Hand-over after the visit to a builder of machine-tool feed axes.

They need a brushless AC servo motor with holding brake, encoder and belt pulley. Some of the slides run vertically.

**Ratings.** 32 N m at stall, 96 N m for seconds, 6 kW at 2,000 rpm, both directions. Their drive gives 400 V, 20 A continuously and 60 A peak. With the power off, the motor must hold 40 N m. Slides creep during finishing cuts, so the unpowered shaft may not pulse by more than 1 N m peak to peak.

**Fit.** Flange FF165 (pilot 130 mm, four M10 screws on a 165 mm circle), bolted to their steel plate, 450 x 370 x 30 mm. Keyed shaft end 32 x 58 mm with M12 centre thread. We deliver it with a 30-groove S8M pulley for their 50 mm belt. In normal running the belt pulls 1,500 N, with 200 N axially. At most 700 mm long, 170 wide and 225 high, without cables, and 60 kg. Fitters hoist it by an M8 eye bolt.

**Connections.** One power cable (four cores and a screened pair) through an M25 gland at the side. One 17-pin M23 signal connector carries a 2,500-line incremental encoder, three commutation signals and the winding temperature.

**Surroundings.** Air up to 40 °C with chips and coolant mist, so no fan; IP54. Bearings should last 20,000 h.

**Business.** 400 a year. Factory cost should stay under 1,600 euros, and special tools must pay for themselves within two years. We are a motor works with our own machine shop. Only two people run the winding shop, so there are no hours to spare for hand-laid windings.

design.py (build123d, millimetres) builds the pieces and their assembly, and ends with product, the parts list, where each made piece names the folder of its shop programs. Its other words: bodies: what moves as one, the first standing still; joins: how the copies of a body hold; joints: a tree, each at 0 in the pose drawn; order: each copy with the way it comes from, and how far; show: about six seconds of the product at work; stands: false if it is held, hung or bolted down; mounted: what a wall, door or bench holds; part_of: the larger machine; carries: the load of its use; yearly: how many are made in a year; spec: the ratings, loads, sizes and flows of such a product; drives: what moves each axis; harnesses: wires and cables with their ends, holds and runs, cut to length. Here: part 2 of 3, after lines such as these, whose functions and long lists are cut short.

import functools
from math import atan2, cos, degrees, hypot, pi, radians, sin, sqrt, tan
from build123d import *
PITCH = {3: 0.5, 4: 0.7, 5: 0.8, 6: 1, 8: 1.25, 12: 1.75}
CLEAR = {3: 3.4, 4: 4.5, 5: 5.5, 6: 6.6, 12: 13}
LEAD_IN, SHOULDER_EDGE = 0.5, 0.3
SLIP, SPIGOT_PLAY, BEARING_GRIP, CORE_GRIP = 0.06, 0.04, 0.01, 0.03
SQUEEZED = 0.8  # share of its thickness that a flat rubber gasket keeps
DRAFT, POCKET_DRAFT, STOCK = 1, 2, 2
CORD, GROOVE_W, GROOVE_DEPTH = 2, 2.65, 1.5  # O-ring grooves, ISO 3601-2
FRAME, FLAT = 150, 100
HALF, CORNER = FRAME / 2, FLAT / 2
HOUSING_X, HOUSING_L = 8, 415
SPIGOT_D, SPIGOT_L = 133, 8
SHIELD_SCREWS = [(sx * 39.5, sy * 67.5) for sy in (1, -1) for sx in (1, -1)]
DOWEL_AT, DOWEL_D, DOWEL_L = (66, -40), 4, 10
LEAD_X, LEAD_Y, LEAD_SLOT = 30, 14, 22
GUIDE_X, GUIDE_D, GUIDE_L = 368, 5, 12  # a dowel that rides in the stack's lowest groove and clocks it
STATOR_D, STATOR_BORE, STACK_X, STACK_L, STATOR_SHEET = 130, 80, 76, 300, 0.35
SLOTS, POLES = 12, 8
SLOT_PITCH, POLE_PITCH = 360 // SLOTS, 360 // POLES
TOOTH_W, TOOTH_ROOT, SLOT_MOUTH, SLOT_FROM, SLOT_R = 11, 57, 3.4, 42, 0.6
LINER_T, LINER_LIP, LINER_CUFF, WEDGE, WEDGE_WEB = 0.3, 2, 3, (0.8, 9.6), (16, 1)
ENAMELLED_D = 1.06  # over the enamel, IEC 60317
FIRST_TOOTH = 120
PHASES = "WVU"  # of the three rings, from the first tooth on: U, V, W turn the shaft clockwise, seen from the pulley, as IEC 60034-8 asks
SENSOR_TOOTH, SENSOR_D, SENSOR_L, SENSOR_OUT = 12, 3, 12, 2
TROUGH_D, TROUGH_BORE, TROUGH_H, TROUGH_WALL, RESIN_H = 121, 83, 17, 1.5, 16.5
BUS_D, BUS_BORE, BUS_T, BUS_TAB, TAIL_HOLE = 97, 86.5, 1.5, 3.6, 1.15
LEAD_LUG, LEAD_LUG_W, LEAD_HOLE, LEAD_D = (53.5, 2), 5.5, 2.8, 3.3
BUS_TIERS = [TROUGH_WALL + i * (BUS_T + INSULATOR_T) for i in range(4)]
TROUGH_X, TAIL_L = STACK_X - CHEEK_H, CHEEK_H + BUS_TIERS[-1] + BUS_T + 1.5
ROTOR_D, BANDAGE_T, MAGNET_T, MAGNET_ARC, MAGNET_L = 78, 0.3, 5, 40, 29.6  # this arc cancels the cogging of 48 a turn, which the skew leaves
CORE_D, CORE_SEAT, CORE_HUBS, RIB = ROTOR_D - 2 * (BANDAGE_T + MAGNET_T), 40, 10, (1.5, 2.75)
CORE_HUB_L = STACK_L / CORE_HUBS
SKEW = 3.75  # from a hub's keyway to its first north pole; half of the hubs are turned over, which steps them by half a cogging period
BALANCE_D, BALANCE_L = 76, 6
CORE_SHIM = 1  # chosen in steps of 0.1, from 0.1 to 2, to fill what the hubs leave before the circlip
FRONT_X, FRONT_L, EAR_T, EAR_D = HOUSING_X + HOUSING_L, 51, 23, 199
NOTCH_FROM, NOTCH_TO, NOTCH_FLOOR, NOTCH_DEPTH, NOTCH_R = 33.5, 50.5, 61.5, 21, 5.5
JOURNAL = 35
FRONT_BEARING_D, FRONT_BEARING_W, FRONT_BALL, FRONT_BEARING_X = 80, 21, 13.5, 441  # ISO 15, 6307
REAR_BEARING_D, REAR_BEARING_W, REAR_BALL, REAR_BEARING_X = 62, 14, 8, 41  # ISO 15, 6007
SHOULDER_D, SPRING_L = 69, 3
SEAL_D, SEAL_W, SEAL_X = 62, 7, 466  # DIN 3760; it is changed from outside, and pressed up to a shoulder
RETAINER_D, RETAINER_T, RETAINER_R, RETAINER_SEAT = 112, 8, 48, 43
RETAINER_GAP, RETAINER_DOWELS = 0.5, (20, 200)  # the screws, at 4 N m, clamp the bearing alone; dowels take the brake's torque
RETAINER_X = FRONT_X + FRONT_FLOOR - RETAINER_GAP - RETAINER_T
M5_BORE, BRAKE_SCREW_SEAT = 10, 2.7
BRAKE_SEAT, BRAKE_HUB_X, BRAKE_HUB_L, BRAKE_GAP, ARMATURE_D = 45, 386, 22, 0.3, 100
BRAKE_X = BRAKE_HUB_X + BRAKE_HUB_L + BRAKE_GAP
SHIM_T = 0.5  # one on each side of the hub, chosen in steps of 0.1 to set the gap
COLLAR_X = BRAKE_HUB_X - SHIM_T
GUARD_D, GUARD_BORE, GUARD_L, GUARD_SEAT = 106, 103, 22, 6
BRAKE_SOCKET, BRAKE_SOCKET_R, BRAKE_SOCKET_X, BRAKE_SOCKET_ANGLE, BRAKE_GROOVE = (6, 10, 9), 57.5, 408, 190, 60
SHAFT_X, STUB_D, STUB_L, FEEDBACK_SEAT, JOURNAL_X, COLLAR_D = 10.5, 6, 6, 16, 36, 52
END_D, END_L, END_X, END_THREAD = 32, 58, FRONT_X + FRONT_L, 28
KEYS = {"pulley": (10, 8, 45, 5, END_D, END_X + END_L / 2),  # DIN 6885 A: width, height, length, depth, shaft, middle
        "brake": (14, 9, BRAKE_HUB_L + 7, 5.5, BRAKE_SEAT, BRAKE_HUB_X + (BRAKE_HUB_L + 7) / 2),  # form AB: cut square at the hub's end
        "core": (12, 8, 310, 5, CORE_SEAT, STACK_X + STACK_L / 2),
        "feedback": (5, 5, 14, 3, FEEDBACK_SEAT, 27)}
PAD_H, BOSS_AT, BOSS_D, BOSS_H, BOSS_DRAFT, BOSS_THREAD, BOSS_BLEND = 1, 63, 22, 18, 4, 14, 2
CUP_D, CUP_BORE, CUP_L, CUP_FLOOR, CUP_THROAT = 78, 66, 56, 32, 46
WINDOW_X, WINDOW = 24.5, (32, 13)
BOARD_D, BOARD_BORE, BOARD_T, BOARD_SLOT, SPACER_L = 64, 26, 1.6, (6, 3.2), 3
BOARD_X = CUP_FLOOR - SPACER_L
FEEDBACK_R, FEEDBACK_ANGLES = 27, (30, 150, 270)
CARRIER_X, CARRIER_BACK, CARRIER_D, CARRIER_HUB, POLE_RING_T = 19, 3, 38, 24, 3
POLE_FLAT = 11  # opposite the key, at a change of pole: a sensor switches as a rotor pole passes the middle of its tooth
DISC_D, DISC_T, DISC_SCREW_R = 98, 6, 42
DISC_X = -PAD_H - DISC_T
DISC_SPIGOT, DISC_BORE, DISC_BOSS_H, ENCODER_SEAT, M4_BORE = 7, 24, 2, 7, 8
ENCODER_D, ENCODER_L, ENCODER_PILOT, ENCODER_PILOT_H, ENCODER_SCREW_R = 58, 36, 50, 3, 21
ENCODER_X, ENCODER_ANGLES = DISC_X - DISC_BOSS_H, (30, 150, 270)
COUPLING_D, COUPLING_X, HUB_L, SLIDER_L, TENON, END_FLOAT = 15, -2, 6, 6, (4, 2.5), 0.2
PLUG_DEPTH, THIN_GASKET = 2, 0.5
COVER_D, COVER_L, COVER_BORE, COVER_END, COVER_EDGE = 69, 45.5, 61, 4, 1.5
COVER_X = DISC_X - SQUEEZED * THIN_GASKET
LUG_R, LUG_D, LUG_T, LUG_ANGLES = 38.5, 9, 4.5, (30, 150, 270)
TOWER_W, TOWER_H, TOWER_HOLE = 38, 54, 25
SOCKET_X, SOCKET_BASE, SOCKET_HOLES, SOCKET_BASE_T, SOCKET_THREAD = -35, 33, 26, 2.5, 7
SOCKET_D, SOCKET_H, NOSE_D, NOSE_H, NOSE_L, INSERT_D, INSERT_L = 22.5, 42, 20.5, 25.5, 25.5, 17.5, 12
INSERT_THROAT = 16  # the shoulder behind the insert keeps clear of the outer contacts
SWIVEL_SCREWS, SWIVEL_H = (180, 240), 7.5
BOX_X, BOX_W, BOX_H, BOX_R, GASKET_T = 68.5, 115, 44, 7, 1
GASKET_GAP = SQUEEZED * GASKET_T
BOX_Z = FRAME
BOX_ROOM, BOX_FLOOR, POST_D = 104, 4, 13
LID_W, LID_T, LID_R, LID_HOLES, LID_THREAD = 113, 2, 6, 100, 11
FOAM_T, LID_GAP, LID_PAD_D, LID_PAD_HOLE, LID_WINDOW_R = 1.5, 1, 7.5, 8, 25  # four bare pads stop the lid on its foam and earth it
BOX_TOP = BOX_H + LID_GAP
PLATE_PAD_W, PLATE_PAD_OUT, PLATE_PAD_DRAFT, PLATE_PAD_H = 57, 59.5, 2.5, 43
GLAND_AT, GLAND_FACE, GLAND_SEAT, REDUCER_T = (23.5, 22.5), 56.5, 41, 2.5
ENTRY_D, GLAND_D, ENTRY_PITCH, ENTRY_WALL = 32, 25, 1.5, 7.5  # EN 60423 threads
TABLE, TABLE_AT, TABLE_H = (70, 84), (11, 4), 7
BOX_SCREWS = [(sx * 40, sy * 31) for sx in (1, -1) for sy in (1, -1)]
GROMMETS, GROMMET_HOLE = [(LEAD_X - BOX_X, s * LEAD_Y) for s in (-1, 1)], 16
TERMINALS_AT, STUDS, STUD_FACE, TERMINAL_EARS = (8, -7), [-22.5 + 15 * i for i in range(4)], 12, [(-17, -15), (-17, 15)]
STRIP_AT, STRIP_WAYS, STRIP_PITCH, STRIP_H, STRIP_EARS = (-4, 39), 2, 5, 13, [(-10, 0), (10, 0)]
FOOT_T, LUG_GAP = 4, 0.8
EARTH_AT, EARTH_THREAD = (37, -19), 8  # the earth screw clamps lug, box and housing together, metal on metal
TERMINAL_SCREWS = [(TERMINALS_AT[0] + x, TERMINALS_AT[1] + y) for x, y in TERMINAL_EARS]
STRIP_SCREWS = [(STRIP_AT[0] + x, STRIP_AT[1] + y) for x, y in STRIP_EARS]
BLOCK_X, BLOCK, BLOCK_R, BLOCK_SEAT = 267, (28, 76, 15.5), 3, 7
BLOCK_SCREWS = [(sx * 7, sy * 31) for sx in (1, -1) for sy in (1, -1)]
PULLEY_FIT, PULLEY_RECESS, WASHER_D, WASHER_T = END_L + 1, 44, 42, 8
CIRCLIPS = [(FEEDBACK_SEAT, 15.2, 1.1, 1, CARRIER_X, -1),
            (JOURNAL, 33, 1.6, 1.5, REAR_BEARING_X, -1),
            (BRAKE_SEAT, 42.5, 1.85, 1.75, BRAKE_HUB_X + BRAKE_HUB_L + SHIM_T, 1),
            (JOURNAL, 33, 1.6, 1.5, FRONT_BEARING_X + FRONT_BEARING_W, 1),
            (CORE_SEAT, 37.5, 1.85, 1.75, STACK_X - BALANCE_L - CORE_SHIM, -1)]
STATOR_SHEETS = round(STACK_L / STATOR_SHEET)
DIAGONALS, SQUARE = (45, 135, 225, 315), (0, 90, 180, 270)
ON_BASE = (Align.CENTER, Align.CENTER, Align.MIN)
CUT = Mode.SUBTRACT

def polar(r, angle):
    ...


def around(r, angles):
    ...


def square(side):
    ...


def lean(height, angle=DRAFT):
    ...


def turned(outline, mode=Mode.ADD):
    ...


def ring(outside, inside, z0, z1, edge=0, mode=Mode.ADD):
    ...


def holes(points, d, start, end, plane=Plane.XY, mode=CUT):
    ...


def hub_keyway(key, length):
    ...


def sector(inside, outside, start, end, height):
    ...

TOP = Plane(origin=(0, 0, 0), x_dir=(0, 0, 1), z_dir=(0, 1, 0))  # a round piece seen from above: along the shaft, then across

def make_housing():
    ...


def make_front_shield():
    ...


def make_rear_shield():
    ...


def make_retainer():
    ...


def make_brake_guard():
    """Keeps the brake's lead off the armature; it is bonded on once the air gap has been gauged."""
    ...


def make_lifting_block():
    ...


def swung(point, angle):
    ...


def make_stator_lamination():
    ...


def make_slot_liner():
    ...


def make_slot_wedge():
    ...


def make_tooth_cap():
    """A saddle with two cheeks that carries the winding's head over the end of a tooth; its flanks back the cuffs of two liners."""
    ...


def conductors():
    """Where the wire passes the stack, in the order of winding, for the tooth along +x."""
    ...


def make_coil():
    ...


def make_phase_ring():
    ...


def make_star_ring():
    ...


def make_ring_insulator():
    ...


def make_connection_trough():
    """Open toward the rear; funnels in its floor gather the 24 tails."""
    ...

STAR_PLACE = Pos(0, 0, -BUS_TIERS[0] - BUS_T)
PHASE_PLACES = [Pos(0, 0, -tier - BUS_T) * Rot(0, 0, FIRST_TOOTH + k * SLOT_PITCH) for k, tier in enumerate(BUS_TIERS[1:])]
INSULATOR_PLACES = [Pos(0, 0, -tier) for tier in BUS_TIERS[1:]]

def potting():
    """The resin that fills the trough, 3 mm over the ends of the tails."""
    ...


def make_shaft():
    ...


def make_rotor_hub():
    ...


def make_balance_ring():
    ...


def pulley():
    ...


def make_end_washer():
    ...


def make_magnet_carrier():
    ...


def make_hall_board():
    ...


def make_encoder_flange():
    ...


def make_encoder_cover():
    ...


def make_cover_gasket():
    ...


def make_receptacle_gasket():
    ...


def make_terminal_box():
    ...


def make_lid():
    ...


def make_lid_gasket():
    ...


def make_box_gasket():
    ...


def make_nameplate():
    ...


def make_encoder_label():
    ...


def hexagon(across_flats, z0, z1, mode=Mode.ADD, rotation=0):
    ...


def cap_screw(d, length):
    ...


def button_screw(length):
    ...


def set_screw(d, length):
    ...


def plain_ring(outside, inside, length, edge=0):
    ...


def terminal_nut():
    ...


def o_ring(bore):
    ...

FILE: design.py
def circlip(d, root, thickness):
    width = {16: 2.2, 35: 3.9, 40: 4.4, 45: 4.7}[d]
    with BuildPart() as clip:
        sector(root / 2, root / 2 + width, 6, 354, thickness)
        eyes = around(root / 2 + 0.75 * width, (12, -12))
        holes(eyes, 1.4 * width, 0, thickness, mode=Mode.ADD)
        holes(eyes, 0.6 * width, 0, thickness)
    return clip.part


def parallel_key(name):
    width, height, length = KEYS[name][:3]
    with BuildPart() as key:
        with BuildSketch():
            SlotOverall(length, width)
        extrude(amount=height)
        chamfer(key.edges().group_by(Axis.Z)[-1], 0.3)
        if name == "brake":
            split(bisect_by=Plane.YZ.offset((length - width) / 2 - 0.2), keep=Keep.BOTTOM)
    return key.part


def magnet():
    with BuildPart() as segment:
        sector(CORE_D / 2, CORE_D / 2 + MAGNET_T, -MAGNET_ARC / 2, MAGNET_ARC / 2, MAGNET_L)
    return segment.part


def inner_ring(outside, width, ball, count):
    """With its balls and cage."""
    pitch = (outside + JOURNAL) / 2
    with BuildPart() as race:
        ring(pitch - 0.6 * ball, JOURNAL, 0, width, 0.8)
        with Locations((0, 0, width / 2)), PolarLocations(pitch / 2, count):
            Sphere(ball / 2)
        ring(pitch + 2, pitch - 2, width / 2 - 0.6, width / 2 + 0.6)
    return race.part


def outer_ring(outside, width, ball):
    """With both shields."""
    pitch = (outside + JOURNAL) / 2
    with BuildPart() as race:
        ring(outside, pitch + 0.6 * ball, 0, width, 0.8)
        for z in (1, width - 2):
            ring(pitch + 0.7 * ball, pitch - 0.6 * ball + 0.1, z, z + 1)
        with Locations((0, 0, width / 2)):
            Torus(pitch / 2, ball / 2 + 0.03, mode=CUT)
    return race.part


def wave_spring():
    """Pressed from 5 to 3 mm, and drawn 0.1 into the shield and the bearing."""
    waves, strip, steps = 3, (3.5, 0.9), 12
    swing = SPRING_L / 2 + 0.1 - strip[1] / 2
    with BuildPart() as spring:
        for wave in range(waves):
            for step in range(steps + 1):
                with BuildSketch(Plane.XZ.rotated((0, 0, 360 / waves * (wave + step / steps)))):
                    with Locations((REAR_BEARING_D / 2 - LEAD_IN - strip[0] / 2, SPRING_L / 2 + swing * sin(2 * pi * step / steps))):
                        Rectangle(*strip)
            loft()
    return spring.part


def shaft_seal():
    jacket = SEAL_D + 0.25  # the press allowance of DIN 3760
    with BuildPart() as seal:
        turned([(jacket, 0, LEAD_IN), (jacket, SEAL_W), (JOURNAL + 1, SEAL_W), (JOURNAL + 1.5, 4), (JOURNAL - 0.3, 2), (JOURNAL + 1.5, 0.5),
                (JOURNAL + 4.5, 0.5), (JOURNAL + 4.5, SEAL_W - 2), (SEAL_D - 3.5, SEAL_W - 2), (SEAL_D - 3.5, 0)])
    return seal.part


def brake_body():
    length = RETAINER_X - BRAKE_X
    with BuildPart() as body:
        turned([(60, 0), (GUARD_BORE - SLIP, 0, LEAD_IN), (GUARD_BORE - SLIP, GUARD_SEAT), (RETAINER_D, GUARD_SEAT), (RETAINER_D, length, 1),
                (SHOULDER_D - SLIP, length), (SHOULDER_D - SLIP, length + 3, LEAD_IN), (60, length + 3)])
        ring(84, 78, 0, 2, mode=CUT)
        holes(around(RETAINER_R, SQUARE), 5, length - 10, length)
        with Locations(Rot(0, 0, BRAKE_SOCKET_ANGLE) * Pos(BRAKE_SOCKET_R, 0, BRAKE_SOCKET_X - BRAKE_X)):  # its socket, which opens along the rim
            Box(*BRAKE_SOCKET, align=(Align.CENTER, Align.MIN, Align.CENTER))
            with Locations((-BRAKE_SOCKET[0] / 2, 0, 0)):
                Box(2.5, BRAKE_SOCKET[1], 12, align=Align.MIN)
            Box(4.2, 6.5, 7.2, align=(Align.CENTER, Align.MIN, Align.CENTER), mode=CUT)
    return body.part


def brake_hub():
    with BuildPart() as hub:
        turned([(BRAKE_SEAT, 0, LEAD_IN), (64, 0, 1), (64, BRAKE_HUB_L - 9), (78, BRAKE_HUB_L - 9), (78, BRAKE_HUB_L - 3),
                (ARMATURE_D, BRAKE_HUB_L - 3), (ARMATURE_D, BRAKE_HUB_L), (BRAKE_SEAT, BRAKE_HUB_L)])
        hub_keyway("brake", BRAKE_HUB_L)
    return hub.part


def pole_ring():
    with BuildPart() as magnet_ring:
        ring(CARRIER_D, CARRIER_HUB, 0, POLE_RING_T)
        with Locations((-POLE_FLAT, 0)):
            Box(2, CARRIER_HUB / 2, POLE_RING_T, align=(Align.MAX, Align.CENTER, Align.MIN))
    return magnet_ring.part


def encoder_body():
    with BuildPart() as body:
        turned([(0, -ENCODER_L), (ENCODER_D, -ENCODER_L, 2), (ENCODER_D, -6), (ENCODER_PILOT, -6), (ENCODER_PILOT, -3), (ENCODER_D, -3), (ENCODER_D, 0),
                (ENCODER_PILOT - SLIP / 2, 0), (ENCODER_PILOT - SLIP / 2, ENCODER_PILOT_H, LEAD_IN), (STUB_D + 0.1, ENCODER_PILOT_H),
                (STUB_D + 0.1, -16), (40, -16), (40, -18.2), (0, -18.2)])
        holes(around(ENCODER_SCREW_R, ENCODER_ANGLES), 4, ENCODER_PILOT_H, ENCODER_PILOT_H - 8)
        with Locations((0, ENCODER_D / 2, SOCKET_X - ENCODER_X)):  # its socket
            Box(6, 2 * PLUG_DEPTH, 18, mode=CUT)
    return body.part


def encoder_shaft():
    with BuildPart() as shaft:
        turned([(0, -18.1), (38, -18.1), (38, -16.1), (STUB_D - SLIP / 2, -16.1), (STUB_D - SLIP / 2, 12.5, 0.3), (0, 12.5)])
    return shaft.part


def coupling_hub():
    with BuildPart() as hub:
        ring(COUPLING_D, STUB_D, 0, HUB_L, 0.3)
        with BuildSketch(Plane.XY.offset(HUB_L)):
            Circle(COUPLING_D / 2 - 0.5)
            Rectangle(COUPLING_D, TENON[0], mode=Mode.INTERSECT)
        extrude(amount=TENON[1] - 0.1)
        holes([(HUB_L / 2, 0)], 3, 0, COUPLING_D / 2, TOP)
    return hub.part


def coupling_disc():
    with BuildPart() as disc:
        ring(COUPLING_D, 0, 0, SLIDER_L)
        Box(COUPLING_D, TENON[0], TENON[1], align=ON_BASE, mode=CUT)
        with Locations((0, 0, SLIDER_L - TENON[1])):
            Box(TENON[0], COUPLING_D, TENON[1], align=ON_BASE, mode=CUT)
    return disc.part


def receptacle():
    nose = [(0, NOSE_H)]
    with BuildPart() as socket:
        with BuildSketch():
            RectangleRounded(SOCKET_BASE, SOCKET_BASE, 3)
        extrude(amount=SOCKET_BASE_T)
        with BuildSketch(Plane.XY.offset(SOCKET_BASE_T)):
            RegularPolygon(14.5, 8, major_radius=False, rotation=22.5)
        extrude(amount=2.5)
        turned([(0, 0), (25, 0), (25, 8, 0.6), (SOCKET_D - 1.5, 8), (SOCKET_D - 1.5, 10), (SOCKET_D, 10), (SOCKET_D, SOCKET_H), (0, SOCKET_H)])
        fillet(socket.edges().group_by(Axis.Z)[-1], 1)
        for angle in SWIVEL_SCREWS:  # heads of the screws that lock the elbow's swivel
            facing = Plane.YZ.rotated((0, 0, angle))
            holes([(0, SWIVEL_H)], 4, 9, 14, facing, Mode.ADD)
            holes([(0, SWIVEL_H)], 1.8, 12.8, 14, facing)
        holes(nose, NOSE_D, 0, NOSE_L, Plane.XZ, Mode.ADD)
        for start, end in ((10, 12), (12.8, 14.2), (15, 17)):  # collar and M23 x 1 thread
            holes(nose, 23, start, end, Plane.XZ, Mode.ADD)
        holes(nose, INSERT_D, NOSE_L, NOSE_L - INSERT_L - 0.5, Plane.XZ)
        holes([(0, 0)], 14, 0, NOSE_H + 7)
        holes(nose, INSERT_THROAT, 0, NOSE_L, Plane.XZ)
        holes(square(SOCKET_HOLES), 3.2, 0, SOCKET_BASE_T)
    return socket.part


CONTACTS = [*around(6.3, [90 + 360 / 11 * i for i in range(11)]), *around(3.2, range(90, 450, 72)), (0, 0)]  # 1 to 17, from the outer circle inward


def receptacle_insert():
    with BuildPart() as insert:
        ring(INSERT_D, 0, 0, INSERT_L)
        holes([(0, 0)], INSERT_D - 1.2, 6, INSERT_L)
        holes(CONTACTS, 1, 0, INSERT_L)
    return insert.part


def reducer():
    with BuildPart() as part:
        turned([(GLAND_D, -9), (ENTRY_D, -9, 0.8), (ENTRY_D, 0), (GLAND_SEAT - 1.5, 0), (GLAND_SEAT - 1.5, REDUCER_T, 0.6), (GLAND_D, REDUCER_T)])
    return part.part


def gland():
    with BuildPart() as body:
        hexagon(30, 0, 4, rotation=30)
        ring(34.5, 0, 0, 4, 1.2, Mode.INTERSECT)
        turned([(0, -7), (GLAND_D, -7, 0.8), (GLAND_D, 0), (27, 0), (27, 5.5), (29, 5.5, 0.5), (29, 15.5, 0.5), (0, 15.5)])
        turned([(0, -7), (21, -7), (21, 9), (23, 9), (23, 12), (25.5, 13), (25.5, 15.5), (0, 15.5)], CUT)
    return body.part


def gland_seal():
    with BuildPart() as seal:
        ring(21, 0, 0, 8)
        holes([(0, 0)], 19, 1, 8)  # leaves a diaphragm that the cable is pushed through
    return seal.part


def grommet():
    with BuildPart() as part:
        turned([(11, -2, 0.8), (GROMMET_HOLE - 0.5, -2), (GROMMET_HOLE + 2, 0), (GROMMET_HOLE, 0), (GROMMET_HOLE, BOX_FLOOR), (20, BOX_FLOOR), (20, BOX_FLOOR + 2, 0.8), (11, BOX_FLOOR + 2, 0.8)])
    return part.part


def terminal_board():
    studs = [(0, y) for y in STUDS]
    with BuildPart() as board:
        with BuildSketch():
            RectangleRounded(22, 61, 3)
        extrude(amount=STUD_FACE - 2)
        with GridLocations(0, 15, 1, 3):
            Box(22, 2, STUD_FACE + 10, align=ON_BASE)
        with BuildSketch():
            with Locations(*[(x + 5, y) for x, y in TERMINAL_EARS]):
                SlotCenterToCenter(10, 10)
        extrude(amount=FOOT_T)
        holes(TERMINAL_EARS, CLEAR[4], 0, FOOT_T)
        holes(studs, 10, STUD_FACE - 2, STUD_FACE, mode=Mode.ADD)
        holes(studs, 5, STUD_FACE, STUD_FACE + 11, mode=Mode.ADD)
    return board.part


def signal_strip():
    with BuildPart() as strip:
        Box(STRIP_WAYS * STRIP_PITCH + 1, 12, STRIP_H, align=ON_BASE)
        with BuildSketch():
            RectangleRounded(2 * STRIP_EARS[1][0] + 7, 12, 3)
        extrude(amount=FOOT_T)
        holes(STRIP_EARS, CLEAR[3], 0, FOOT_T)
        with BuildSketch(Plane.XY.offset(STRIP_H)):
            with GridLocations(STRIP_PITCH, 6, STRIP_WAYS, 2):
                Rectangle(2.4, 2.8)
        extrude(amount=-8, mode=CUT)
    return strip.part


SENSOR_AT = (conductors()[-4][0], conductors()[-4][1] - (ENAMELLED_D + SENSOR_D) / 2)


def thermistor():
    """In the end of a slot, against the outer layer of a coil."""
    with BuildPart() as sensor:
        holes([SENSOR_AT], SENSOR_D, -SENSOR_OUT, SENSOR_L - SENSOR_OUT, mode=Mode.ADD)
    return sensor.part


# ---------------------------------------------------------------- places

def on_axis(x, turn=0, at=(0, 0), back=False):
    """A round piece at x; at is across and above the axis; back turns its z toward the rear."""
    return Pos(x, 0, HALF) * Plane.YZ.location * Pos(*at) * Rot(0, 0, turn) * Rot(0, 180 * back, 0)


def sunk(thickness):
    """A gasket is drawn unsqueezed, this far into each face."""
    return (1 - SQUEEZED) * thickness / 2


def in_box(at, z):
    return Pos(BOX_X + at[0], at[1], BOX_Z + z)


def at_entry(out):
    return Pos(BOX_X + GLAND_AT[0], -GLAND_FACE - out, BOX_Z + GLAND_AT[1]) * Rot(90, 0, 0)


def in_keyway(name):
    *_, depth, d, middle = KEYS[name]
    return Pos(middle, 0, HALF + d / 2 - depth) * parallel_key(name)


def in_groove(d, root, width, thickness, face, side):
    return on_axis(face, 270, back=side < 0) * circlip(d, root, thickness)


def in_core(k):
    """The hub in place k from the front; the rear half lie turned over."""
    over = k >= CORE_HUBS / 2
    return on_axis(STACK_X + STACK_L - (k + 1 - over) * CORE_HUB_L, 90) * Rot(180 * over, 0, 0)


def on_hubs(first):
    return [in_core(k) * Rot(0, 0, SKEW + i * POLE_PITCH) * Pos(0, 0, (CORE_HUB_L - MAGNET_L) / 2) for k in range(CORE_HUBS) for i in range(first, POLES, 2)]


STUD_PLACES = [(TERMINALS_AT[0], TERMINALS_AT[1] + y) for y in STUDS]
SOCKET_Z = HALF + TOWER_H + SQUEEZED * THIN_GASKET
TOOTH_ANGLES = [FIRST_TOOTH + i * SLOT_PITCH for i in range(SLOTS)]
SENSOR_ANGLE = TOOTH_ANGLES[SENSOR_TOOTH - 1]
MOTOR_HUB_X = COUPLING_X + 2 * HUB_L + SLIDER_L

if __name__ == "__main__":
    lamination, liner, wedge = make_stator_lamination(), make_slot_liner(), make_slot_wedge()
    coil, cap, phase_ring, insulator = make_coil(), make_tooth_cap(), make_phase_ring(), make_ring_insulator()
    rotor_hub, north, south, balance_ring = make_rotor_hub(), magnet(), magnet(), make_balance_ring()
    shield_ring, hub, hub_screw = o_ring(SPIGOT_D - 2 * GROOVE_DEPTH), coupling_hub(), set_screw(3, 4)
    washer, nut, bush, button = plain_ring(10, 5.3, 1), terminal_nut(), grommet(), button_screw(8)
    dowel, spacer, board_washer = plain_ring(DOWEL_D, 0, DOWEL_L, 0.4), plain_ring(6, 3.2, SPACER_L), plain_ring(7, 3.2, 0.5)
    spring_washer, sealing_ring = plain_ring(10, 5.3, 0.5), plain_ring(9, 5.2, 1)
    shim = plain_ring(55, BRAKE_SEAT, SHIM_T)
    hub_places = [on_axis(MOTOR_HUB_X + END_FLOAT, 90, back=True), on_axis(COUPLING_X - END_FLOAT)]
    in_nose, contact = Pos(SOCKET_X, INSERT_L + 0.5 - NOSE_L, SOCKET_Z + NOSE_H) * Rot(90, 0, 0), plain_ring(1, 0, INSERT_L - 1.5)
    plate_x = lean(GLAND_AT[1] + STOCK, PLATE_PAD_DRAFT) - PLATE_PAD_OUT
    assembly = Compound(children=[
        on_axis(HOUSING_X) * make_housing(),  # Housing-1
        on_axis(FRONT_X) * make_front_shield(),  # Front shield-1
        on_axis(0) * make_rear_shield(),  # Rear shield-1
        *[on_axis(FRONT_X + FRONT_L - NOTCH_DEPTH, at=p) * cap_screw(6, 45) for p in SHIELD_SCREWS],  # Front shield screw
        *[on_axis(0, at=p, back=True) * cap_screw(6, 20) for p in SHIELD_SCREWS],  # Rear shield screw
        *[on_axis(x, at=DOWEL_AT) * dowel for x in (FRONT_X - 6, HOUSING_X + 6 - DOWEL_L)],  # Dowel
        *[on_axis(x) * shield_ring for x in (FRONT_X - SPIGOT_L / 2, HOUSING_X + SPIGOT_L / 2)],  # Shield O-ring
        *[on_axis(STACK_X + i * STATOR_SHEET) * lamination for i in range(STATOR_SHEETS)],  # Stator lamination
        *[on_axis(STACK_X - LINER_CUFF, a + SLOT_PITCH / 2) * liner for a in TOOTH_ANGLES],  # Slot liner
        *[on_axis(STACK_X, a + SLOT_PITCH / 2) * Pos(SLOT_FROM + LINER_T, 0) * wedge for a in TOOTH_ANGLES],  # Slot wedge
        *[on_axis(x, a) * Rot(flip, 0, 0) * cap for x, flip in ((STACK_X, 180), (STACK_X + STACK_L, 0)) for a in TOOTH_ANGLES],  # Tooth cap
        *[on_axis(STACK_X, a) * coil for a in TOOTH_ANGLES],  # Coil
        on_axis(TROUGH_X) * make_connection_trough(),  # Connection trough-1
        on_axis(TROUGH_X) * STAR_PLACE * make_star_ring(),  # Star ring-1
        *[on_axis(TROUGH_X) * place * insulator for place in INSULATOR_PLACES],  # Ring insulator
        *[on_axis(TROUGH_X) * place * phase_ring for place in PHASE_PLACES],  # Phase ring
        on_axis(TROUGH_X) * potting(),  # Potting-1
        on_axis(STACK_X, SENSOR_ANGLE) * thermistor(),  # Thermistor-1
        Pos(GUIDE_X, 0, 0) * plain_ring(GUIDE_D, 0, GUIDE_L, 0.5),  # Guide dowel-1
        on_axis(0) * make_shaft(),  # Shaft-1
        *[in_core(k) * rotor_hub for k in range(CORE_HUBS)],  # Rotor hub
        *[place * north for place in on_hubs(0)],  # North magnet
        *[place * south for place in on_hubs(1)],  # South magnet
        on_axis(STACK_X) * plain_ring(ROTOR_D, ROTOR_D - 2 * BANDAGE_T, STACK_L),  # Bandage-1
        *[on_axis(x, 90) * balance_ring for x in (STACK_X + STACK_L, STACK_X - BALANCE_L)],  # Balance ring
        on_axis(FRONT_BEARING_X) * inner_ring(FRONT_BEARING_D, FRONT_BEARING_W, FRONT_BALL, 8),  # Front bearing inner ring-1
        on_axis(FRONT_BEARING_X) * outer_ring(FRONT_BEARING_D, FRONT_BEARING_W, FRONT_BALL),  # Front bearing outer ring-1
        on_axis(REAR_BEARING_X) * inner_ring(REAR_BEARING_D, REAR_BEARING_W, REAR_BALL, 11),  # Rear bearing inner ring-1
        on_axis(REAR_BEARING_X) * outer_ring(REAR_BEARING_D, REAR_BEARING_W, REAR_BALL),  # Rear bearing outer ring-1
        on_axis(REAR_BEARING_X - SPRING_L) * wave_spring(),  # Wave spring-1
        in_groove(*CIRCLIPS[0]),  # Feedback circlip-1
        in_groove(*CIRCLIPS[1]),  # Bearing circlip-1
        in_groove(*CIRCLIPS[2]),  # Brake circlip-1
        in_groove(*CIRCLIPS[3]),  # Bearing circlip-2
        in_groove(*CIRCLIPS[4]),  # Core circlip-1
        on_axis(STACK_X - BALANCE_L - CORE_SHIM) * plain_ring(50, CORE_SEAT + 0.1, CORE_SHIM),  # Core shim-1
        in_keyway("core"),  # Core key-1
        on_axis(SEAL_X) * shaft_seal(),  # Shaft seal-1
        on_axis(RETAINER_X) * make_retainer(),  # Bearing retainer-1
        *[on_axis(RETAINER_X + RETAINER_T - 6, at=p) * dowel for p in around(RETAINER_R, RETAINER_DOWELS)],  # Retainer dowel
        *[on_axis(FRONT_X + RETAINER_SEAT, at=p) * sealing_ring for p in around(RETAINER_R, DIAGONALS)],  # Sealing washer
        *[on_axis(FRONT_X + RETAINER_SEAT + 1, at=p) * cap_screw(5, 35) for p in around(RETAINER_R, DIAGONALS)],  # Retainer screw
        on_axis(BRAKE_X) * brake_body(),  # Brake body-1
        on_axis(BRAKE_X + GUARD_SEAT - GUARD_L) * make_brake_guard(),  # Brake guard-1
        on_axis(BRAKE_HUB_X, 90) * brake_hub(),  # Brake hub-1
        *[on_axis(x) * shim for x in (COLLAR_X, BRAKE_HUB_X + BRAKE_HUB_L)],  # Brake shim
        in_keyway("brake"),  # Brake key-1
        *[on_axis(RETAINER_X + BRAKE_SCREW_SEAT, at=p) * cap_screw(5, 10) for p in around(RETAINER_R, SQUARE)],  # Brake screw
        in_keyway("pulley"),  # Pulley key-1
        on_axis(END_X, 90) * pulley(),  # Pulley-1
        on_axis(END_X + PULLEY_FIT) * make_end_washer(),  # End washer-1
        on_axis(END_X + PULLEY_FIT + WASHER_T) * cap_screw(12, 30),  # End screw-1
        in_keyway("feedback"),  # Feedback key-1
        *[on_axis(BOARD_X, at=p) * spacer for p in around(FEEDBACK_R, FEEDBACK_ANGLES)],  # Board spacer
        on_axis(BOARD_X, back=True) * make_hall_board(),  # Hall board-1
        *[on_axis(BOARD_X - BOARD_T, at=p, back=True) * board_washer for p in around(FEEDBACK_R, FEEDBACK_ANGLES)],  # Board washer
        *[on_axis(BOARD_X - BOARD_T - 0.5, at=p, back=True) * board_washer for p in around(FEEDBACK_R, FEEDBACK_ANGLES)],  # Board spring washer
        *[on_axis(BOARD_X - BOARD_T - 1, at=p, back=True) * cap_screw(3, 10) for p in around(FEEDBACK_R, FEEDBACK_ANGLES)],  # Board screw
        on_axis(CARRIER_X, 90) * make_magnet_carrier(),  # Magnet carrier-1
        on_axis(CARRIER_X + CARRIER_BACK, 90) * pole_ring(),  # Pole ring-1
        *[place * hub for place in hub_places],  # Coupling hub
        *[place * Pos(0, (STUB_D - SLIP / 2) / 2 + 4, HUB_L / 2) * Rot(-90, 0, 0) * hub_screw for place in hub_places],  # Coupling set screw
        on_axis(COUPLING_X + HUB_L) * coupling_disc(),  # Coupling disc-1
        on_axis(DISC_X) * make_encoder_flange(),  # Encoder flange-1
        on_axis(GROOVE_DEPTH / 2 - PAD_H) * o_ring(CUP_BORE),  # Flange O-ring-1
        *[on_axis(DISC_X, at=p, back=True) * cap_screw(4, 14) for p in around(DISC_SCREW_R, DIAGONALS)],  # Flange screw
        on_axis(ENCODER_X) * encoder_body(),  # Encoder-1
        on_axis(ENCODER_X) * encoder_shaft(),  # Encoder shaft-1
        *[on_axis(DISC_X + ENCODER_SEAT, at=p) * cap_screw(4, 12) for p in around(ENCODER_SCREW_R, ENCODER_ANGLES)],  # Encoder screw
        on_axis(COVER_X - sunk(THIN_GASKET)) * make_cover_gasket(),  # Cover gasket-1
        on_axis(COVER_X) * make_encoder_cover(),  # Encoder cover-1
        *[on_axis(COVER_X - LUG_T, at=p, back=True) * cap_screw(3, 10) for p in around(LUG_R, LUG_ANGLES)],  # Cover screw
        on_axis(COVER_X - COVER_L, back=True) * make_encoder_label(),  # Encoder label-1
        Pos(SOCKET_X, 0, HALF + TOWER_H - sunk(THIN_GASKET)) * make_receptacle_gasket(),  # Receptacle gasket-1
        Pos(SOCKET_X, 0, SOCKET_Z) * receptacle(),  # Receptacle-1
        in_nose * receptacle_insert(),  # Receptacle insert-1
        *[in_nose * Pos(*p) * contact for p in CONTACTS],  # Receptacle contact
        *[Pos(SOCKET_X + x, y, SOCKET_Z + SOCKET_BASE_T) * button for x, y in square(SOCKET_HOLES)],  # Receptacle screw
        in_box((0, 0), -sunk(GASKET_T)) * make_box_gasket(),  # Box gasket-1
        in_box((0, 0), 0) * make_terminal_box(),  # Terminal box-1
        *[in_box(p, TABLE_H) * cap_screw(5, 16) for p in BOX_SCREWS],  # Box screw
        *[in_box(p, 0) * bush for p in GROMMETS],  # Grommet
        in_box(TERMINALS_AT, TABLE_H) * terminal_board(),  # Terminal board-1
        *[in_box(p, TABLE_H + FOOT_T) * cap_screw(4, 10) for p in TERMINAL_SCREWS],  # Terminal board screw
        *[in_box(p, TABLE_H + STUD_FACE + LUG_GAP) * washer for p in STUD_PLACES],  # Terminal washer
        *[in_box(p, TABLE_H + STUD_FACE + LUG_GAP + 1) * spring_washer for p in STUD_PLACES],  # Terminal spring washer
        *[in_box(p, TABLE_H + STUD_FACE + LUG_GAP + 1.5) * nut for p in STUD_PLACES],  # Terminal nut
        in_box(EARTH_AT, TABLE_H + LUG_GAP) * washer,  # Terminal washer-5
        in_box(EARTH_AT, TABLE_H + LUG_GAP + 1) * spring_washer,  # Terminal spring washer-5
        in_box(EARTH_AT, TABLE_H + LUG_GAP + 1.5) * cap_screw(5, 16),  # Earth screw-1
        in_box(STRIP_AT, TABLE_H) * signal_strip(),  # Signal strip-1
        *[in_box(p, TABLE_H + FOOT_T) * cap_screw(3, 10) for p in STRIP_SCREWS],  # Strip screw
        at_entry(-sunk(GASKET_T)) * plain_ring(GLAND_SEAT - 0.5, ENTRY_D, GASKET_T),  # Entry seal-1
        at_entry(GASKET_GAP) * reducer(),  # Entry adapter-1
        at_entry(GASKET_GAP + REDUCER_T) * gland(),  # Gland-1
        at_entry(GASKET_GAP + REDUCER_T + 1) * gland_seal(),  # Gland seal-1
        in_box((0, 0), BOX_TOP - FOAM_T) * make_lid_gasket(),  # Lid gasket-1
        in_box((0, 0), BOX_H + LID_GAP) * make_lid(),  # Lid-1
        *[in_box(p, BOX_H + LID_GAP + LID_T) * cap_screw(4, 12) for p in square(LID_HOLES)],  # Lid screw
        in_box((plate_x, 0), GLAND_AT[1]) * Rot(0, PLATE_PAD_DRAFT - 90, 0) * Rot(0, 0, 90) * make_nameplate(),  # Nameplate-1
        Pos(BLOCK_X, 0, FRAME) * make_lifting_block(),  # Lifting block-1
        *[Pos(BLOCK_X + x, y, FRAME + BLOCK_SEAT) * cap_screw(5, 16) for x, y in BLOCK_SCREWS],  # Block screw
    ])


# ---------------------------------------------------------------- product

def copies(name, count, first=1):
    return [f"{name}-{i}" for i in range(first, first + count)]


def made(name, material, finish, **more):
    return {name: {"folder": name.lower().replace(" ", "_"), "material": material, "finish": finish, **more}}


def bought(what, material, finish, **more):
    return {"bought": what, "material": material, "finish": finish, **more}


def threads(points, d, start, end, male=False, pitch=None):
    return [{"male": male, "d": d, "pitch": pitch or PITCH[d], "from": [*p, start], "to": [*p, end]} for p in points]


def put(what, way, travel):
    return {"put": what if isinstance(what, list) else [what], "from": way, "travel": travel}


def spot(x, r, angle):
    y, z = polar(r, angle)
    return [x, y, HALF + z]


def outward(angle):
    return [0, *polar(1, angle)]

FRONT, REAR, UP, DOWN, NEAR, FAR = [1, 0, 0], [-1, 0, 0], [0, 0, 1], [0, 0, -1], [0, -1, 0], [0, 1, 0]
BLACK, COPPER = "#141414 paint", "copper"
BRAKE = "permanent-magnet holding brake 24 V 24 W 48 N m"
ENCODER = "incremental encoder 58 mm synchro flange, 2500 lines, 5 V, to 115 C"
RECEPTACLE = "M23 angled signal receptacle, 17 pins"
GLAND = "cable gland body M25x1.5 with its diaphragm seal"
FRONT_BEARING = "ball bearing 6307-2Z C3 35 x 80 x 21, polyurea grease to 160 C"
REAR_BEARING = "ball bearing 6007-2Z C3 35 x 62 x 14, polyurea grease to 160 C"
STACK, CORE = copies("Stator lamination", STATOR_SHEETS), copies("Rotor hub", CORE_HUBS)
MAGNETS = [[name for pole in ("North", "South") for name in copies(f"{pole} magnet", POLES // 2, k * POLES // 2 + 1)] for k in range(CORE_HUBS)]

pieces = {
    **made("Housing", "aluminium 6063-T6", BLACK),
    **made("Front shield", "cast iron", BLACK),
    **made("Rear shield", "aluminium A356", BLACK),
    **made("Bearing retainer", "steel C45", "blackened steel"),
    **made("Lifting block", "aluminium 6061-T6", BLACK),
    **made("Stator lamination", "electrical steel M270-35A", "steel"),
    **made("Slot liner", "PPSU", "#e8e0c8 plastic"),  # film, good for 180 C
    **made("Slot wedge", "PPSU", "#a8803c plastic"),  # extruded profile, good for 180 C
    **made("Tooth cap", "PPS-GF40", "#d8c8a0 plastic"),
    **made("Coil", COPPER, COPPER, flexible=True),
    **made("Phase ring", COPPER, COPPER),
    **made("Star ring", COPPER, COPPER),
    **made("Ring insulator", "PPS-GF40", "#d8c8a0 plastic"),  # bears the heat of soldering
    **made("Connection trough", "PPS-GF40", "#d8c8a0 plastic"),
    **made("Shaft", "steel C45", "steel"),
    **made("Rotor hub", "sintered steel", "steel"),  # a soft-magnetic grade, without carbon
    **made("Balance ring", "aluminium 6061-T6", "aluminium"),
    **made("Brake guard", "stainless steel 304", "steel"),
    **made("End washer", "steel C45", "blackened steel"),
    **made("Magnet carrier", "aluminium 6061-T6", "aluminium"),
    **made("Hall board", "FR4", "green plastic"),
    **made("Encoder flange", "aluminium 6061-T6", BLACK),
    **made("Encoder cover", "aluminium A356", "#2a2a2b paint"),
    **made("Cover gasket", "rubber NBR", "black rubber"),
    **made("Receptacle gasket", "rubber NBR", "black rubber"),
    **made("Encoder label", "PET", "#a8a8a0 plastic"),
    **made("Terminal box", "aluminium A356", BLACK),
    **made("Box gasket", "rubber FKM", "black rubber"),
    **made("Lid", "aluminium 5052-H32", BLACK),
    **made("Lid gasket", "foam", "black rubber"),  # closed-cell silicone foam
    **made("Nameplate", "PET", "#d8d6cc plastic"),
    **{f"{pole} magnet": bought(f"NdFeB N38UH arc magnet, nickel plated, 5 x 29.6 x {MAGNET_ARC} degrees, magnetised parallel, {pole.lower()} pole outward", "NdFeB", "nickel", grams=28) for pole in ("North", "South")},
    "Pulley": bought("flanged timing pulley ISO 13050 30 S8M 50, finish-bored 32 H7 with keyway", "steel C45", "#7d6b52 steel", grams=1870),
    "Bandage": bought("glass fibre banding tape with epoxy, 0.15 x 20, two layers", "glass fibre tape", "#d6cc96 plastic", grams=38),
    "Potting": bought("epoxy casting resin, class H", "epoxy resin", "#5a2a1c plastic", grams=85),
    "Thermistor": bought("NTC winding thermistor 30 k, to 180 C, in two sleeves for reinforced insulation, tested at 4 kV, with leads", "epoxy", "white plastic"),
    "Front bearing inner ring": bought(FRONT_BEARING, "bearing steel 100Cr6", "steel", grams=235),
    "Front bearing outer ring": bought(FRONT_BEARING, "bearing steel 100Cr6", "steel", grams=225),
    "Rear bearing inner ring": bought(REAR_BEARING, "bearing steel 100Cr6", "steel", grams=80),
    "Rear bearing outer ring": bought(REAR_BEARING, "bearing steel 100Cr6", "steel", grams=80),
    "Wave spring": bought("wave spring 61 x 54 x 0.9, free height 5, 210 N at 3", "spring steel", "blackened steel", flexible=True),
    "Shaft seal": bought("radial shaft seal DIN 3760 A 35 x 62 x 7 FKM", "rubber FKM", "#5a3828 rubber", grams=22),
    "Shield O-ring": {"bought": "ORING 130x2", "material": "rubber FKM"},
    "Flange O-ring": {"bought": "ORING 66x2", "material": "rubber FKM"},
    "Feedback circlip": bought("circlip DIN 471 16 x 1", "spring steel", "blackened steel", flexible=True),
    "Bearing circlip": bought("circlip DIN 471 35 x 1.5", "spring steel", "blackened steel", flexible=True),
    "Core circlip": bought("circlip DIN 471 40 x 1.75", "spring steel", "blackened steel", flexible=True),
    "Brake circlip": bought("circlip DIN 471 45 x 1.75", "spring steel", "blackened steel", flexible=True),
    "Pulley key": bought("parallel key DIN 6885 A 10 x 8 x 45", "steel C45", "steel"),
    "Core key": bought("parallel key 12 x 8 x 310, cut from key steel DIN 6880", "steel C45", "steel"),
    "Brake key": bought("parallel key DIN 6885 AB 14 x 9 x 22", "steel C45", "steel"),
    "Feedback key": bought("parallel key DIN 6885 A 5 x 5 x 14", "steel C45", "steel"),
    "Brake body": bought(BRAKE, "steel", "zinc steel", grams=1200,
                         threads=threads(around(RETAINER_R, SQUARE), 5, RETAINER_X - BRAKE_X, RETAINER_X - BRAKE_X - 10)),
    "Brake hub": bought(BRAKE, "steel", "blackened steel", grams=480),
    "Pole ring": bought("ferrite ring magnet 38 x 24 x 3, eight poles on its face, a flat in its bore at a change of pole, north anticlockwise of it", "ferrite", "dark grey plastic", grams=10),
    "Board spacer": bought("spacer 6 x 3.2 x 3", "brass", "brass"),
    "Encoder": bought(ENCODER, "aluminium", "aluminium", grams=270,
                      threads=threads(around(ENCODER_SCREW_R, ENCODER_ANGLES), 4, ENCODER_PILOT_H, ENCODER_PILOT_H - 8)),
    "Encoder shaft": bought(ENCODER, "stainless steel 303", "steel", grams=20),
    "Coupling hub": bought("Oldham coupling hub 15 mm, bore 6", "stainless steel 303", "steel",
                           threads=[{"male": False, "d": 3, "pitch": PITCH[3], "from": [0, COUPLING_D / 2, HUB_L / 2], "to": [0, STUB_D / 2, HUB_L / 2]}]),
    "Coupling disc": bought("Oldham coupling disc 15 mm, PEEK", "PEEK", "black plastic", grams=1),
    "Receptacle": bought(RECEPTACLE, "zinc", "nickel", grams=85),
    "Receptacle insert": bought(RECEPTACLE, "PBT-GF30 V0", "black plastic", grams=3),
    "Receptacle contact": bought(RECEPTACLE, "brass", "gold"),
    "Entry adapter": bought("thread adapter M32x1.5 to M25x1.5, round collar", "brass", "nickel",
                            threads=threads([(0, 0)], ENTRY_D, 0, -9, True, ENTRY_PITCH) + threads([(0, 0)], GLAND_D, REDUCER_T, -9, False, ENTRY_PITCH)),
    "Entry seal": bought("sealing washer M32, NBR", "rubber NBR", "black rubber"),
    "Gland": bought(GLAND, "brass", "nickel", threads=threads([(0, 0)], GLAND_D, 0, -7, True, ENTRY_PITCH)),
    "Gland seal": bought(GLAND, "rubber NBR", "black rubber"),
    "Grommet": bought("grommet 11 x 16 x 4, silicone", "silicone", "black rubber"),
    "Terminal board": bought("motor terminal board, four brass studs M5, 500 V 40 A", "bakelite", "#4a2c1c plastic", grams=55,
                             threads=threads([(0, y) for y in STUDS], 5, STUD_FACE, STUD_FACE + 11, True)),
    "Signal strip": bought("push-in terminal strip, 2 ways, 5 pitch, 500 V 16 A", "PA6 V0", "grey plastic", grams=5),
    "Board washer": {"bought": "ISO7089 M3"},
    "Terminal washer": {"bought": "ISO7089 M5", "finish": "brass"},
    "Board spring washer": {"bought": "DIN137 M3"},
    "Terminal spring washer": {"bought": "DIN137 M5"},
    "Sealing washer": bought("sealing ring DIN 7603 A 5 x 9 x 1", COPPER, COPPER),
    "Brake shim": bought("shim ring DIN 988 45 x 55 x 0.5", "steel", "steel"),
    "Core shim": bought("shim ring DIN 988 40 x 50 x 1", "steel", "steel"),
    "Retainer dowel": {"bought": "ISO2338 4x10"},
    "Terminal nut": {"bought": "ISO4032 M5", "finish": "brass"},
    "Earth screw": {"bought": "ISO4762 M5x16", "finish": "brass"},
    "Dowel": {"bought": "ISO2338 4x10"},
    "Guide dowel": {"bought": "ISO2338 5x12"},
    "Coupling set screw": {"bought": "ISO4026 M3x4"},
    "Receptacle screw": {"bought": "ISO7380 M3x8", "finish": "steel"},
    **{f"{name} screw": {"bought": f"ISO4762 {size}", "finish": "blackened steel"} for name, size in (
        ("Front shield", "M6x45"), ("Rear shield", "M6x20"), ("Retainer", "M5x35"), ("Brake", "M5x10"), ("End", "M12x30"),
        ("Board", "M3x10"), ("Flange", "M4x14"), ("Encoder", "M4x12"), ("Cover", "M3x10"), ("Box", "M5x16"),
        ("Terminal board", "M4x10"), ("Strip", "M3x10"), ("Lid", "M4x12"), ("Block", "M5x16"))},
}

joins = [
    *[[a, b, "glue"] for a, b in zip(STACK, STACK[1:])],  # bonding varnish, baked under pressure
    *[[sheet, "Housing-1", "press"] for sheet in STACK],  # shrunk in
    *[[f"Slot liner-{i + 1}", other, "glue"] for i in range(SLOTS) for other in (STACK[0], f"Slot wedge-{i + 1}")],  # impregnating varnish
    *[[f"Coil-{i + 1}", f"Slot liner-{i + 1}", "glue"] for i in range(SLOTS)],
    *[[f"Tooth cap-{i + 1}", STACK[0 if i < SLOTS else -1], "glue"] for i in range(2 * SLOTS)],
    *[[f"Coil-{i + 1}", bus, "solder"] for i in range(SLOTS) for bus in ("Star ring-1", f"Phase ring-{i % 3 + 1}")],  # tin and antimony, solid to 235 C
    *[["Connection trough-1", cap, "glue"] for cap in copies("Tooth cap", SLOTS)],
    *[["Potting-1", part, "glue"] for part in ("Connection trough-1", "Star ring-1", *copies("Phase ring", 3), *copies("Ring insulator", 3))],
    ["Thermistor-1", f"Coil-{SENSOR_TOOTH}", "glue"],  # bedded in the varnish
    *[[part, "Shaft-1", "press"] for part in (*CORE, *copies("Balance ring", 2), "Front bearing inner ring-1", "Rear bearing inner ring-1")],
    ["Pulley-1", "Shaft-1", "press"],  # a transition fit, k6 in H7: the key drives it, and the end screw holds it at 35 N m
    *[[segment, hub, "glue"] for hub, segments in zip(CORE, MAGNETS) for segment in segments],
    ["Bandage-1", "North magnet-1", "glue"],  # it is bonded to every magnet
    ["Brake guard-1", "Brake body-1", "glue"],  # retaining compound, good for 180 C
    *[[pin, "Housing-1", "press"] for pin in (*copies("Dowel", 2), "Guide dowel-1")],  # wetted with the same, which also seals the guide dowel
    *[[pin, "Bearing retainer-1", "press"] for pin in copies("Retainer dowel", 2)],
    *[[screw, "Brake body-1", "glue"] for screw in copies("Brake screw", 4)],  # thread locker, as on the next three
    *[[screw, "Bearing retainer-1", "glue"] for screw in copies("Retainer screw", 4)],
    *[[f"Coupling set screw-{i}", f"Coupling hub-{i}", "glue"] for i in (1, 2)],
    ["End screw-1", "Shaft-1", "glue"],
    ["Shaft seal-1", "Front shield-1", "press"],
    ["Pole ring-1", "Magnet carrier-1", "glue"],
    *[[part, "Receptacle insert-1", "press"] for part in ("Receptacle-1", *copies("Receptacle contact", len(CONTACTS)))],  # latched in as sold
    ["Lid gasket-1", "Lid-1", "glue"],  # self-adhesive
    ["Nameplate-1", "Terminal box-1", "glue"],
    ["Encoder label-1", "Encoder cover-1", "glue"],
]

order = [
    {"put": ["Housing-1"]},
    put("Dowel-1", FRONT, 12), put("Dowel-2", REAR, 12), put("Guide dowel-1", DOWN, 15),
    {"group": "stator", "steps": [
        {"put": STACK[:1]}, *[put(sheet, FRONT, 5) for sheet in STACK[1:]],
        put(copies("Slot liner", SLOTS), FRONT, STACK_L + 5),
        put(copies("Tooth cap", SLOTS), REAR, 5), put(copies("Tooth cap", SLOTS, SLOTS + 1), FRONT, 5),
        {"put": copies("Coil", SLOTS), "in_place": "wound"},
        put(copies("Slot wedge", SLOTS), FRONT, STACK_L + 15),
        put("Thermistor-1", REAR, 40), put("Connection trough-1", REAR, 20), put("Star ring-1", REAR, 20),
        *[put(f"{name}-{i}", REAR, 20) for i in (1, 2, 3) for name in ("Ring insulator", "Phase ring")],
        {"put": ["Potting-1"], "in_place": "poured"}]},
    put("@stator", FRONT, 400),
    {"group": "brake", "steps": [{"put": ["Brake body-1"]}, put("Bearing retainer-1", FRONT, 15), put(copies("Brake screw", 4), FRONT, 20),
                                 put(copies("Retainer dowel", 2), FRONT, 12)]},
    {"group": "front shield", "steps": [  # closed round its bearing on the bench, with every fit in sight
        {"put": ["Front shield-1"]}, put(["Front bearing inner ring-1", "Front bearing outer ring-1"], REAR, 55), put("@brake", REAR, 40),
        put(copies("Sealing washer", 4), FRONT, 20), put(copies("Retainer screw", 4), FRONT, 55), put("Shield O-ring-1", REAR, 25)]},
    *[{"group": f"pole hub {k + 1}", "steps": [{"put": [hub]}, put(MAGNETS[k], REAR, 35)]} for k, hub in enumerate(CORE)],
    {"group": "rotor", "steps": [
        {"put": ["Shaft-1"]}, put("Core key-1", UP, 15), put("Balance ring-1", REAR, 375),
        *[put(f"@pole hub {k + 1}", REAR, STACK_X + STACK_L - k * CORE_HUB_L) for k in range(CORE_HUBS)],
        put("Balance ring-2", REAR, 80), put("Core shim-1", REAR, 75), put("Core circlip-1", REAR, 75),
        {"put": ["Bandage-1"], "in_place": "wound"},
        put("Brake shim-1", FRONT, 155), put("Brake key-1", UP, 25), put("Brake hub-1", FRONT, 165), put("Brake shim-2", FRONT, 140),
        put("Brake circlip-1", FRONT, 140),
        put("@front shield", FRONT, 140), put("Bearing circlip-2", FRONT, 80),  # pressed on by a tube on the inner ring
        put("Brake guard-1", REAR, 410),
        put(["Rear bearing inner ring-1", "Rear bearing outer ring-1"], REAR, 70), put("Bearing circlip-1", REAR, 55),
        put("Feedback key-1", UP, 10), put("Coupling hub-1", REAR, 15), put("Coupling set screw-1", NEAR, 8)]},
    put("@rotor", FRONT, 420),
    put(copies("Front shield screw", 4), FRONT, 75),
    {"group": "rear shield", "steps": [{"put": ["Rear shield-1"]}, put("Shield O-ring-2", FRONT, 65), put("Wave spring-1", FRONT, 25)]},
    put("@rear shield", REAR, 75),
    put(copies("Rear shield screw", 4), REAR, 30),
    put("Shaft seal-1", FRONT, 70),
    put(copies("Board spacer", 3), REAR, 55), put("Hall board-1", REAR, 50), put(copies("Board washer", 3), REAR, 50),
    put(copies("Board spring washer", 3), REAR, 50), put(copies("Board screw", 3), REAR, 70),
    put("Box gasket-1", UP, 10),
    {"group": "terminal box", "steps": [
        {"put": ["Terminal box-1"]}, put(copies("Grommet", 2), UP, 50),
        put(["Terminal board-1", "Signal strip-1"], UP, 45),
        put(copies("Terminal board screw", 2) + copies("Strip screw", 2), UP, 50),
        put("Entry seal-1", NEAR, 10), put("Entry adapter-1", NEAR, 15), put(["Gland-1", "Gland seal-1"], NEAR, 15)]},
    put("@terminal box", UP, 20),
    put(copies("Box screw", 4), UP, 60),
    {"group": "magnet wheel", "steps": [{"put": ["Magnet carrier-1"]}, put("Pole ring-1", FRONT, 20)]},
    put("@magnet wheel", REAR, 45), put("Feedback circlip-1", REAR, 40),
    put("Coupling disc-1", REAR, 30),
    {"group": "encoder", "steps": [
        {"put": ["Encoder-1", "Encoder shaft-1"]}, put("Coupling hub-2", FRONT, 15), put("Coupling set screw-2", UP, 8),
        put("Encoder flange-1", FRONT, 25), put(copies("Encoder screw", 3), FRONT, 25), put("Flange O-ring-1", FRONT, 12)]},
    put("@encoder", REAR, 30),
    put(copies("Flange screw", 4), REAR, 25),
    put("Cover gasket-1", REAR, 45), put("Encoder cover-1", REAR, 45), put(copies("Cover screw", 3), REAR, 55),
    put("Receptacle gasket-1", UP, 10),
    put(["Receptacle-1", "Receptacle insert-1", *copies("Receptacle contact", len(CONTACTS))], UP, 20),
    *[{"put": [f"Receptacle screw-{i + 1}"], "path": [[0, 0, 9], [x / 4, 0, 0], [0, 0, 45]]} for i, (x, _) in enumerate(square(SOCKET_HOLES))],
    put(copies("Terminal washer", 5), UP, 45), put(copies("Terminal spring washer", 5), UP, 45), put(copies("Terminal nut", 4) + ["Earth screw-1"], UP, 45),
    {"group": "lid", "steps": [{"put": ["Lid-1"]}, put("Lid gasket-1", DOWN, 10)]},
    put("@lid", UP, 10), put(copies("Lid screw", 4), UP, 20),
    put("Lifting block-1", UP, 10), put(copies("Block screw", 4), UP, 30),
    put(["Nameplate-1", "Encoder label-1"], REAR, 10),
    put("Pulley key-1", UP, 15),
    put("Pulley-1", FRONT, 65),
    put("End washer-1", FRONT, 50), put("End screw-1", FRONT, 70),
]

# Supply, all from the drive in its cabinet, which fuses each rail, and whose stop circuit removes torque and drops the brake:
#   U, V, W   400 V, 19 A at stall and 58 A for seconds: gland, studs, harness Power, winding; PE on the fourth stud
#   24 V      1 A from the brake output, on the power cable's screened pair: gland, strip, harness Brake, brake coil
#   5 V       120 mA: M23 receptacle 1 to 10, harness Encoder; tracks A, B and Z return as differential pairs
#   5 V       40 mA: M23 receptacle 11 and 12, harness Feedback, Hall board; H1 to H3 return, buffered, on 13 to 15;
#             turning clockwise, they are high while U, V and W are positive to the star point
#   NTC       to the drive's temperature input: harness Thermistor, Hall board, harness Feedback, M23 receptacle 16 and 17
# The signal cable's screen ends on the receptacle's shell, the power cable's in the gland.
FEEDBACK_NETS = ("+5V", "GND", "H1", "H2", "H3", "NTC1", "NTC2")
ENCODER_NETS = ("+5V", "0V", "+5V_SENSE", "0V_SENSE", "A", "/A", "B", "/B", "Z", "/Z")
ENCODER_PINS, FEEDBACK_PINS = range(1, 11), range(11, 18)
COLOURS = ("red", "black", "blue", "white", "brown", "green", "grey", "pink", "yellow", "violet")


def box_point(at, z):
    return [BOX_X + at[0], at[1], BOX_Z + z]


def ring_lug(at, z, out):
    return {"by": "ring M5", "at": box_point(at, z), "out": out, "row": UP}


def phase_lead(k):
    y, z = swung(LEAD_LUG, TOOTH_ANGLES[k])
    return {"on": f"Phase ring-{k + 1}", "by": "solder", "at": [TROUGH_X - BUS_TIERS[k + 1] - BUS_T, y, HALF + z], "out": REAR, "after": f"Phase ring-{k + 1}"}


def in_grommet(k, z):
    return box_point([a + b for a, b in zip(GROMMETS[0], polar(3.6, 70 + 110 * k))], z)


def phase_run(k, below, above):
    """Out of the resin and round behind the trough, up through the grommet and over to its stud."""
    phase, stud = PHASES[k], STUD_PLACES[2 - k]
    behind = [spot(in_grommet(k, 0)[0], 53 + 3 * k, a) for a in range(TOOTH_ANGLES[k] - 22, 118, -14)]
    return [phase, below, *behind, f"grommet_{phase}", above, box_point((stud[0] - 20, stud[1]), TABLE_H + STUD_FACE + 2), f"stud_{phase}"]


def behind_insert(across, above):
    return [SOCKET_X + across, INSERT_L + 0.5 - NOSE_L, SOCKET_Z + NOSE_H + above]


def insert_end(pins, above):
    return {"on": "Receptacle insert-1", "by": "solder", "at": behind_insert(0, above), "out": FAR, "row": FRONT,
            "pins": {str(pin): behind_insert(*CONTACTS[pin - 1]) for pin in pins}}


SENSOR_R, SENSOR_SIDE = hypot(*SENSOR_AT), SENSOR_ANGLE + degrees(atan2(SENSOR_AT[1], SENSOR_AT[0]))
SENSOR_SLOT, GROOVE_R, LOOP_X = SENSOR_ANGLE - SLOT_PITCH / 2, STATOR_D / 2 - 2.2, 398

harnesses = [
    {"name": "Power", "after": "Box screw-1",
     "ends": {**{p: phase_lead(k) for k, p in enumerate(PHASES)},
              **{f"stud_{p}": {"on": "Terminal board-1", **ring_lug(STUD_PLACES[2 - k], TABLE_H + STUD_FACE, REAR)} for k, p in enumerate(PHASES)}},
     "holds": {f"grommet_{p}": {"by": "glue", "on": "Grommet-1", "at": in_grommet(k, 0), "along": UP} for k, p in enumerate(PHASES)},
     "runs": [phase_run(0, 50, 50), phase_run(1, 80, 50), phase_run(2, 105, 50)],
     "wires": [[p, f"{p}.1", f"stud_{p}.1", f"4 mm2 PTFE 600 V {colour}", 19] for p, colour in zip("UVW", ("brown", "black", "grey"))]},
    {"name": "Earth", "after": "Box screw-1",
     "ends": {"stud": {"on": "Terminal board-1", **ring_lug(STUD_PLACES[3], TABLE_H + STUD_FACE, FRONT)},
              "screw": {"on": "Terminal box-1", **ring_lug(EARTH_AT, TABLE_H, FAR)}},
     "runs": [["stud", 39, "screw"]],
     "wires": [["PE", "stud.1", "screw.1", "4 mm2 PTFE 600 V green-yellow"]]},
    # Threaded through the stack's groove while both ends of the housing are open; its loop round the guard is plugged before the front shield closes.
    {"name": "Brake", "after": "@stator",
     "ends": {"brake": {"on": "Brake body-1", "by": "Micro-Fit 2", "at": spot(BRAKE_SOCKET_X, BRAKE_SOCKET_R, BRAKE_SOCKET_ANGLE),
                        "out": outward(BRAKE_SOCKET_ANGLE - 90), "row": outward(BRAKE_SOCKET_ANGLE)},
              "strip": {"on": "Signal strip-1", "by": "spring", "at": box_point((STRIP_AT[0], STRIP_AT[1] - 3), TABLE_H + STRIP_H), "out": UP, "row": FRONT,
                        "pitch": STRIP_PITCH, "after": "Box screw-1"}},
     "holds": {"front": {"by": "glue", "on": "Housing-1", "at": spot(LOOP_X, SPIGOT_D / 2 - 1.5, BRAKE_GROOVE + 18), "along": outward(BRAKE_GROOVE - 72)},
               "rear": {"by": "glue", "on": "Housing-1", "at": spot(TROUGH_X - TROUGH_H, SPIGOT_D / 2 - 1.5, BRAKE_GROOVE), "along": REAR},
               "grommet": {"by": "glue", "on": "Grommet-2", "at": box_point((GROMMETS[1][0], GROMMETS[1][1] + 4), BOX_FLOOR), "along": UP, "after": "Box screw-1"}},
     "runs": [["brake", 120, *[spot(x, 61, a) for x, a in ((406, 155), (403, 130), (400, 105))],
               "front", 375, *[spot(x, GROOVE_R, BRAKE_GROOVE) for x in (STACK_X + STACK_L + 8, STACK_X + STACK_L, STACK_X, STACK_X - 8)],
               "rear", 40, spot(LEAD_X + 3, 64, 68), "grommet", 65, box_point((-18, 30), 34), "strip"]],
     "wires": [["BRAKE+", "brake.1", "strip.1", "AWG22 PTFE 600 V orange", 1], ["BRAKE-", "brake.2", "strip.2", "AWG22 PTFE 600 V violet", 1]]},
    # Sleeved all along, and led outside the trough, away from every joint of the winding.
    {"name": "Thermistor", "after": "@stator",
     "ends": {"ntc": {"on": "Thermistor-1", "by": "lead", "at": spot(STACK_X - SENSOR_OUT, SENSOR_R, SENSOR_SIDE), "out": REAR, "row": outward(SENSOR_SIDE + 90), "pitch": 0.9},
              "board": {"board": "Hall board-1", "ref": "J2", "after": "Board screw-1"}},
     "holds": {"trough": {"by": "glue", "on": "Connection trough-1", "at": spot(TROUGH_X - TROUGH_H + 3, TROUGH_D / 2 + 1.8, SENSOR_SLOT), "along": REAR}},
     "runs": [{"via": ["ntc", 29, spot(TROUGH_X, TROUGH_D / 2 + 2, SENSOR_SLOT), "trough", 65,
                       *[spot(x, r, SENSOR_SLOT) for x, r in ((LEAD_X + 3, 54), (WINDOW_X - 3, 36), (CARRIER_X - 4, 29))], "board"], "cover": "white sleeve"}],
     "wires": [[f"NTC{i}", f"ntc.{i}", f"board.{i}", "AWG26 PTFE 600 V yellow", 0.01] for i in (1, 2)]},
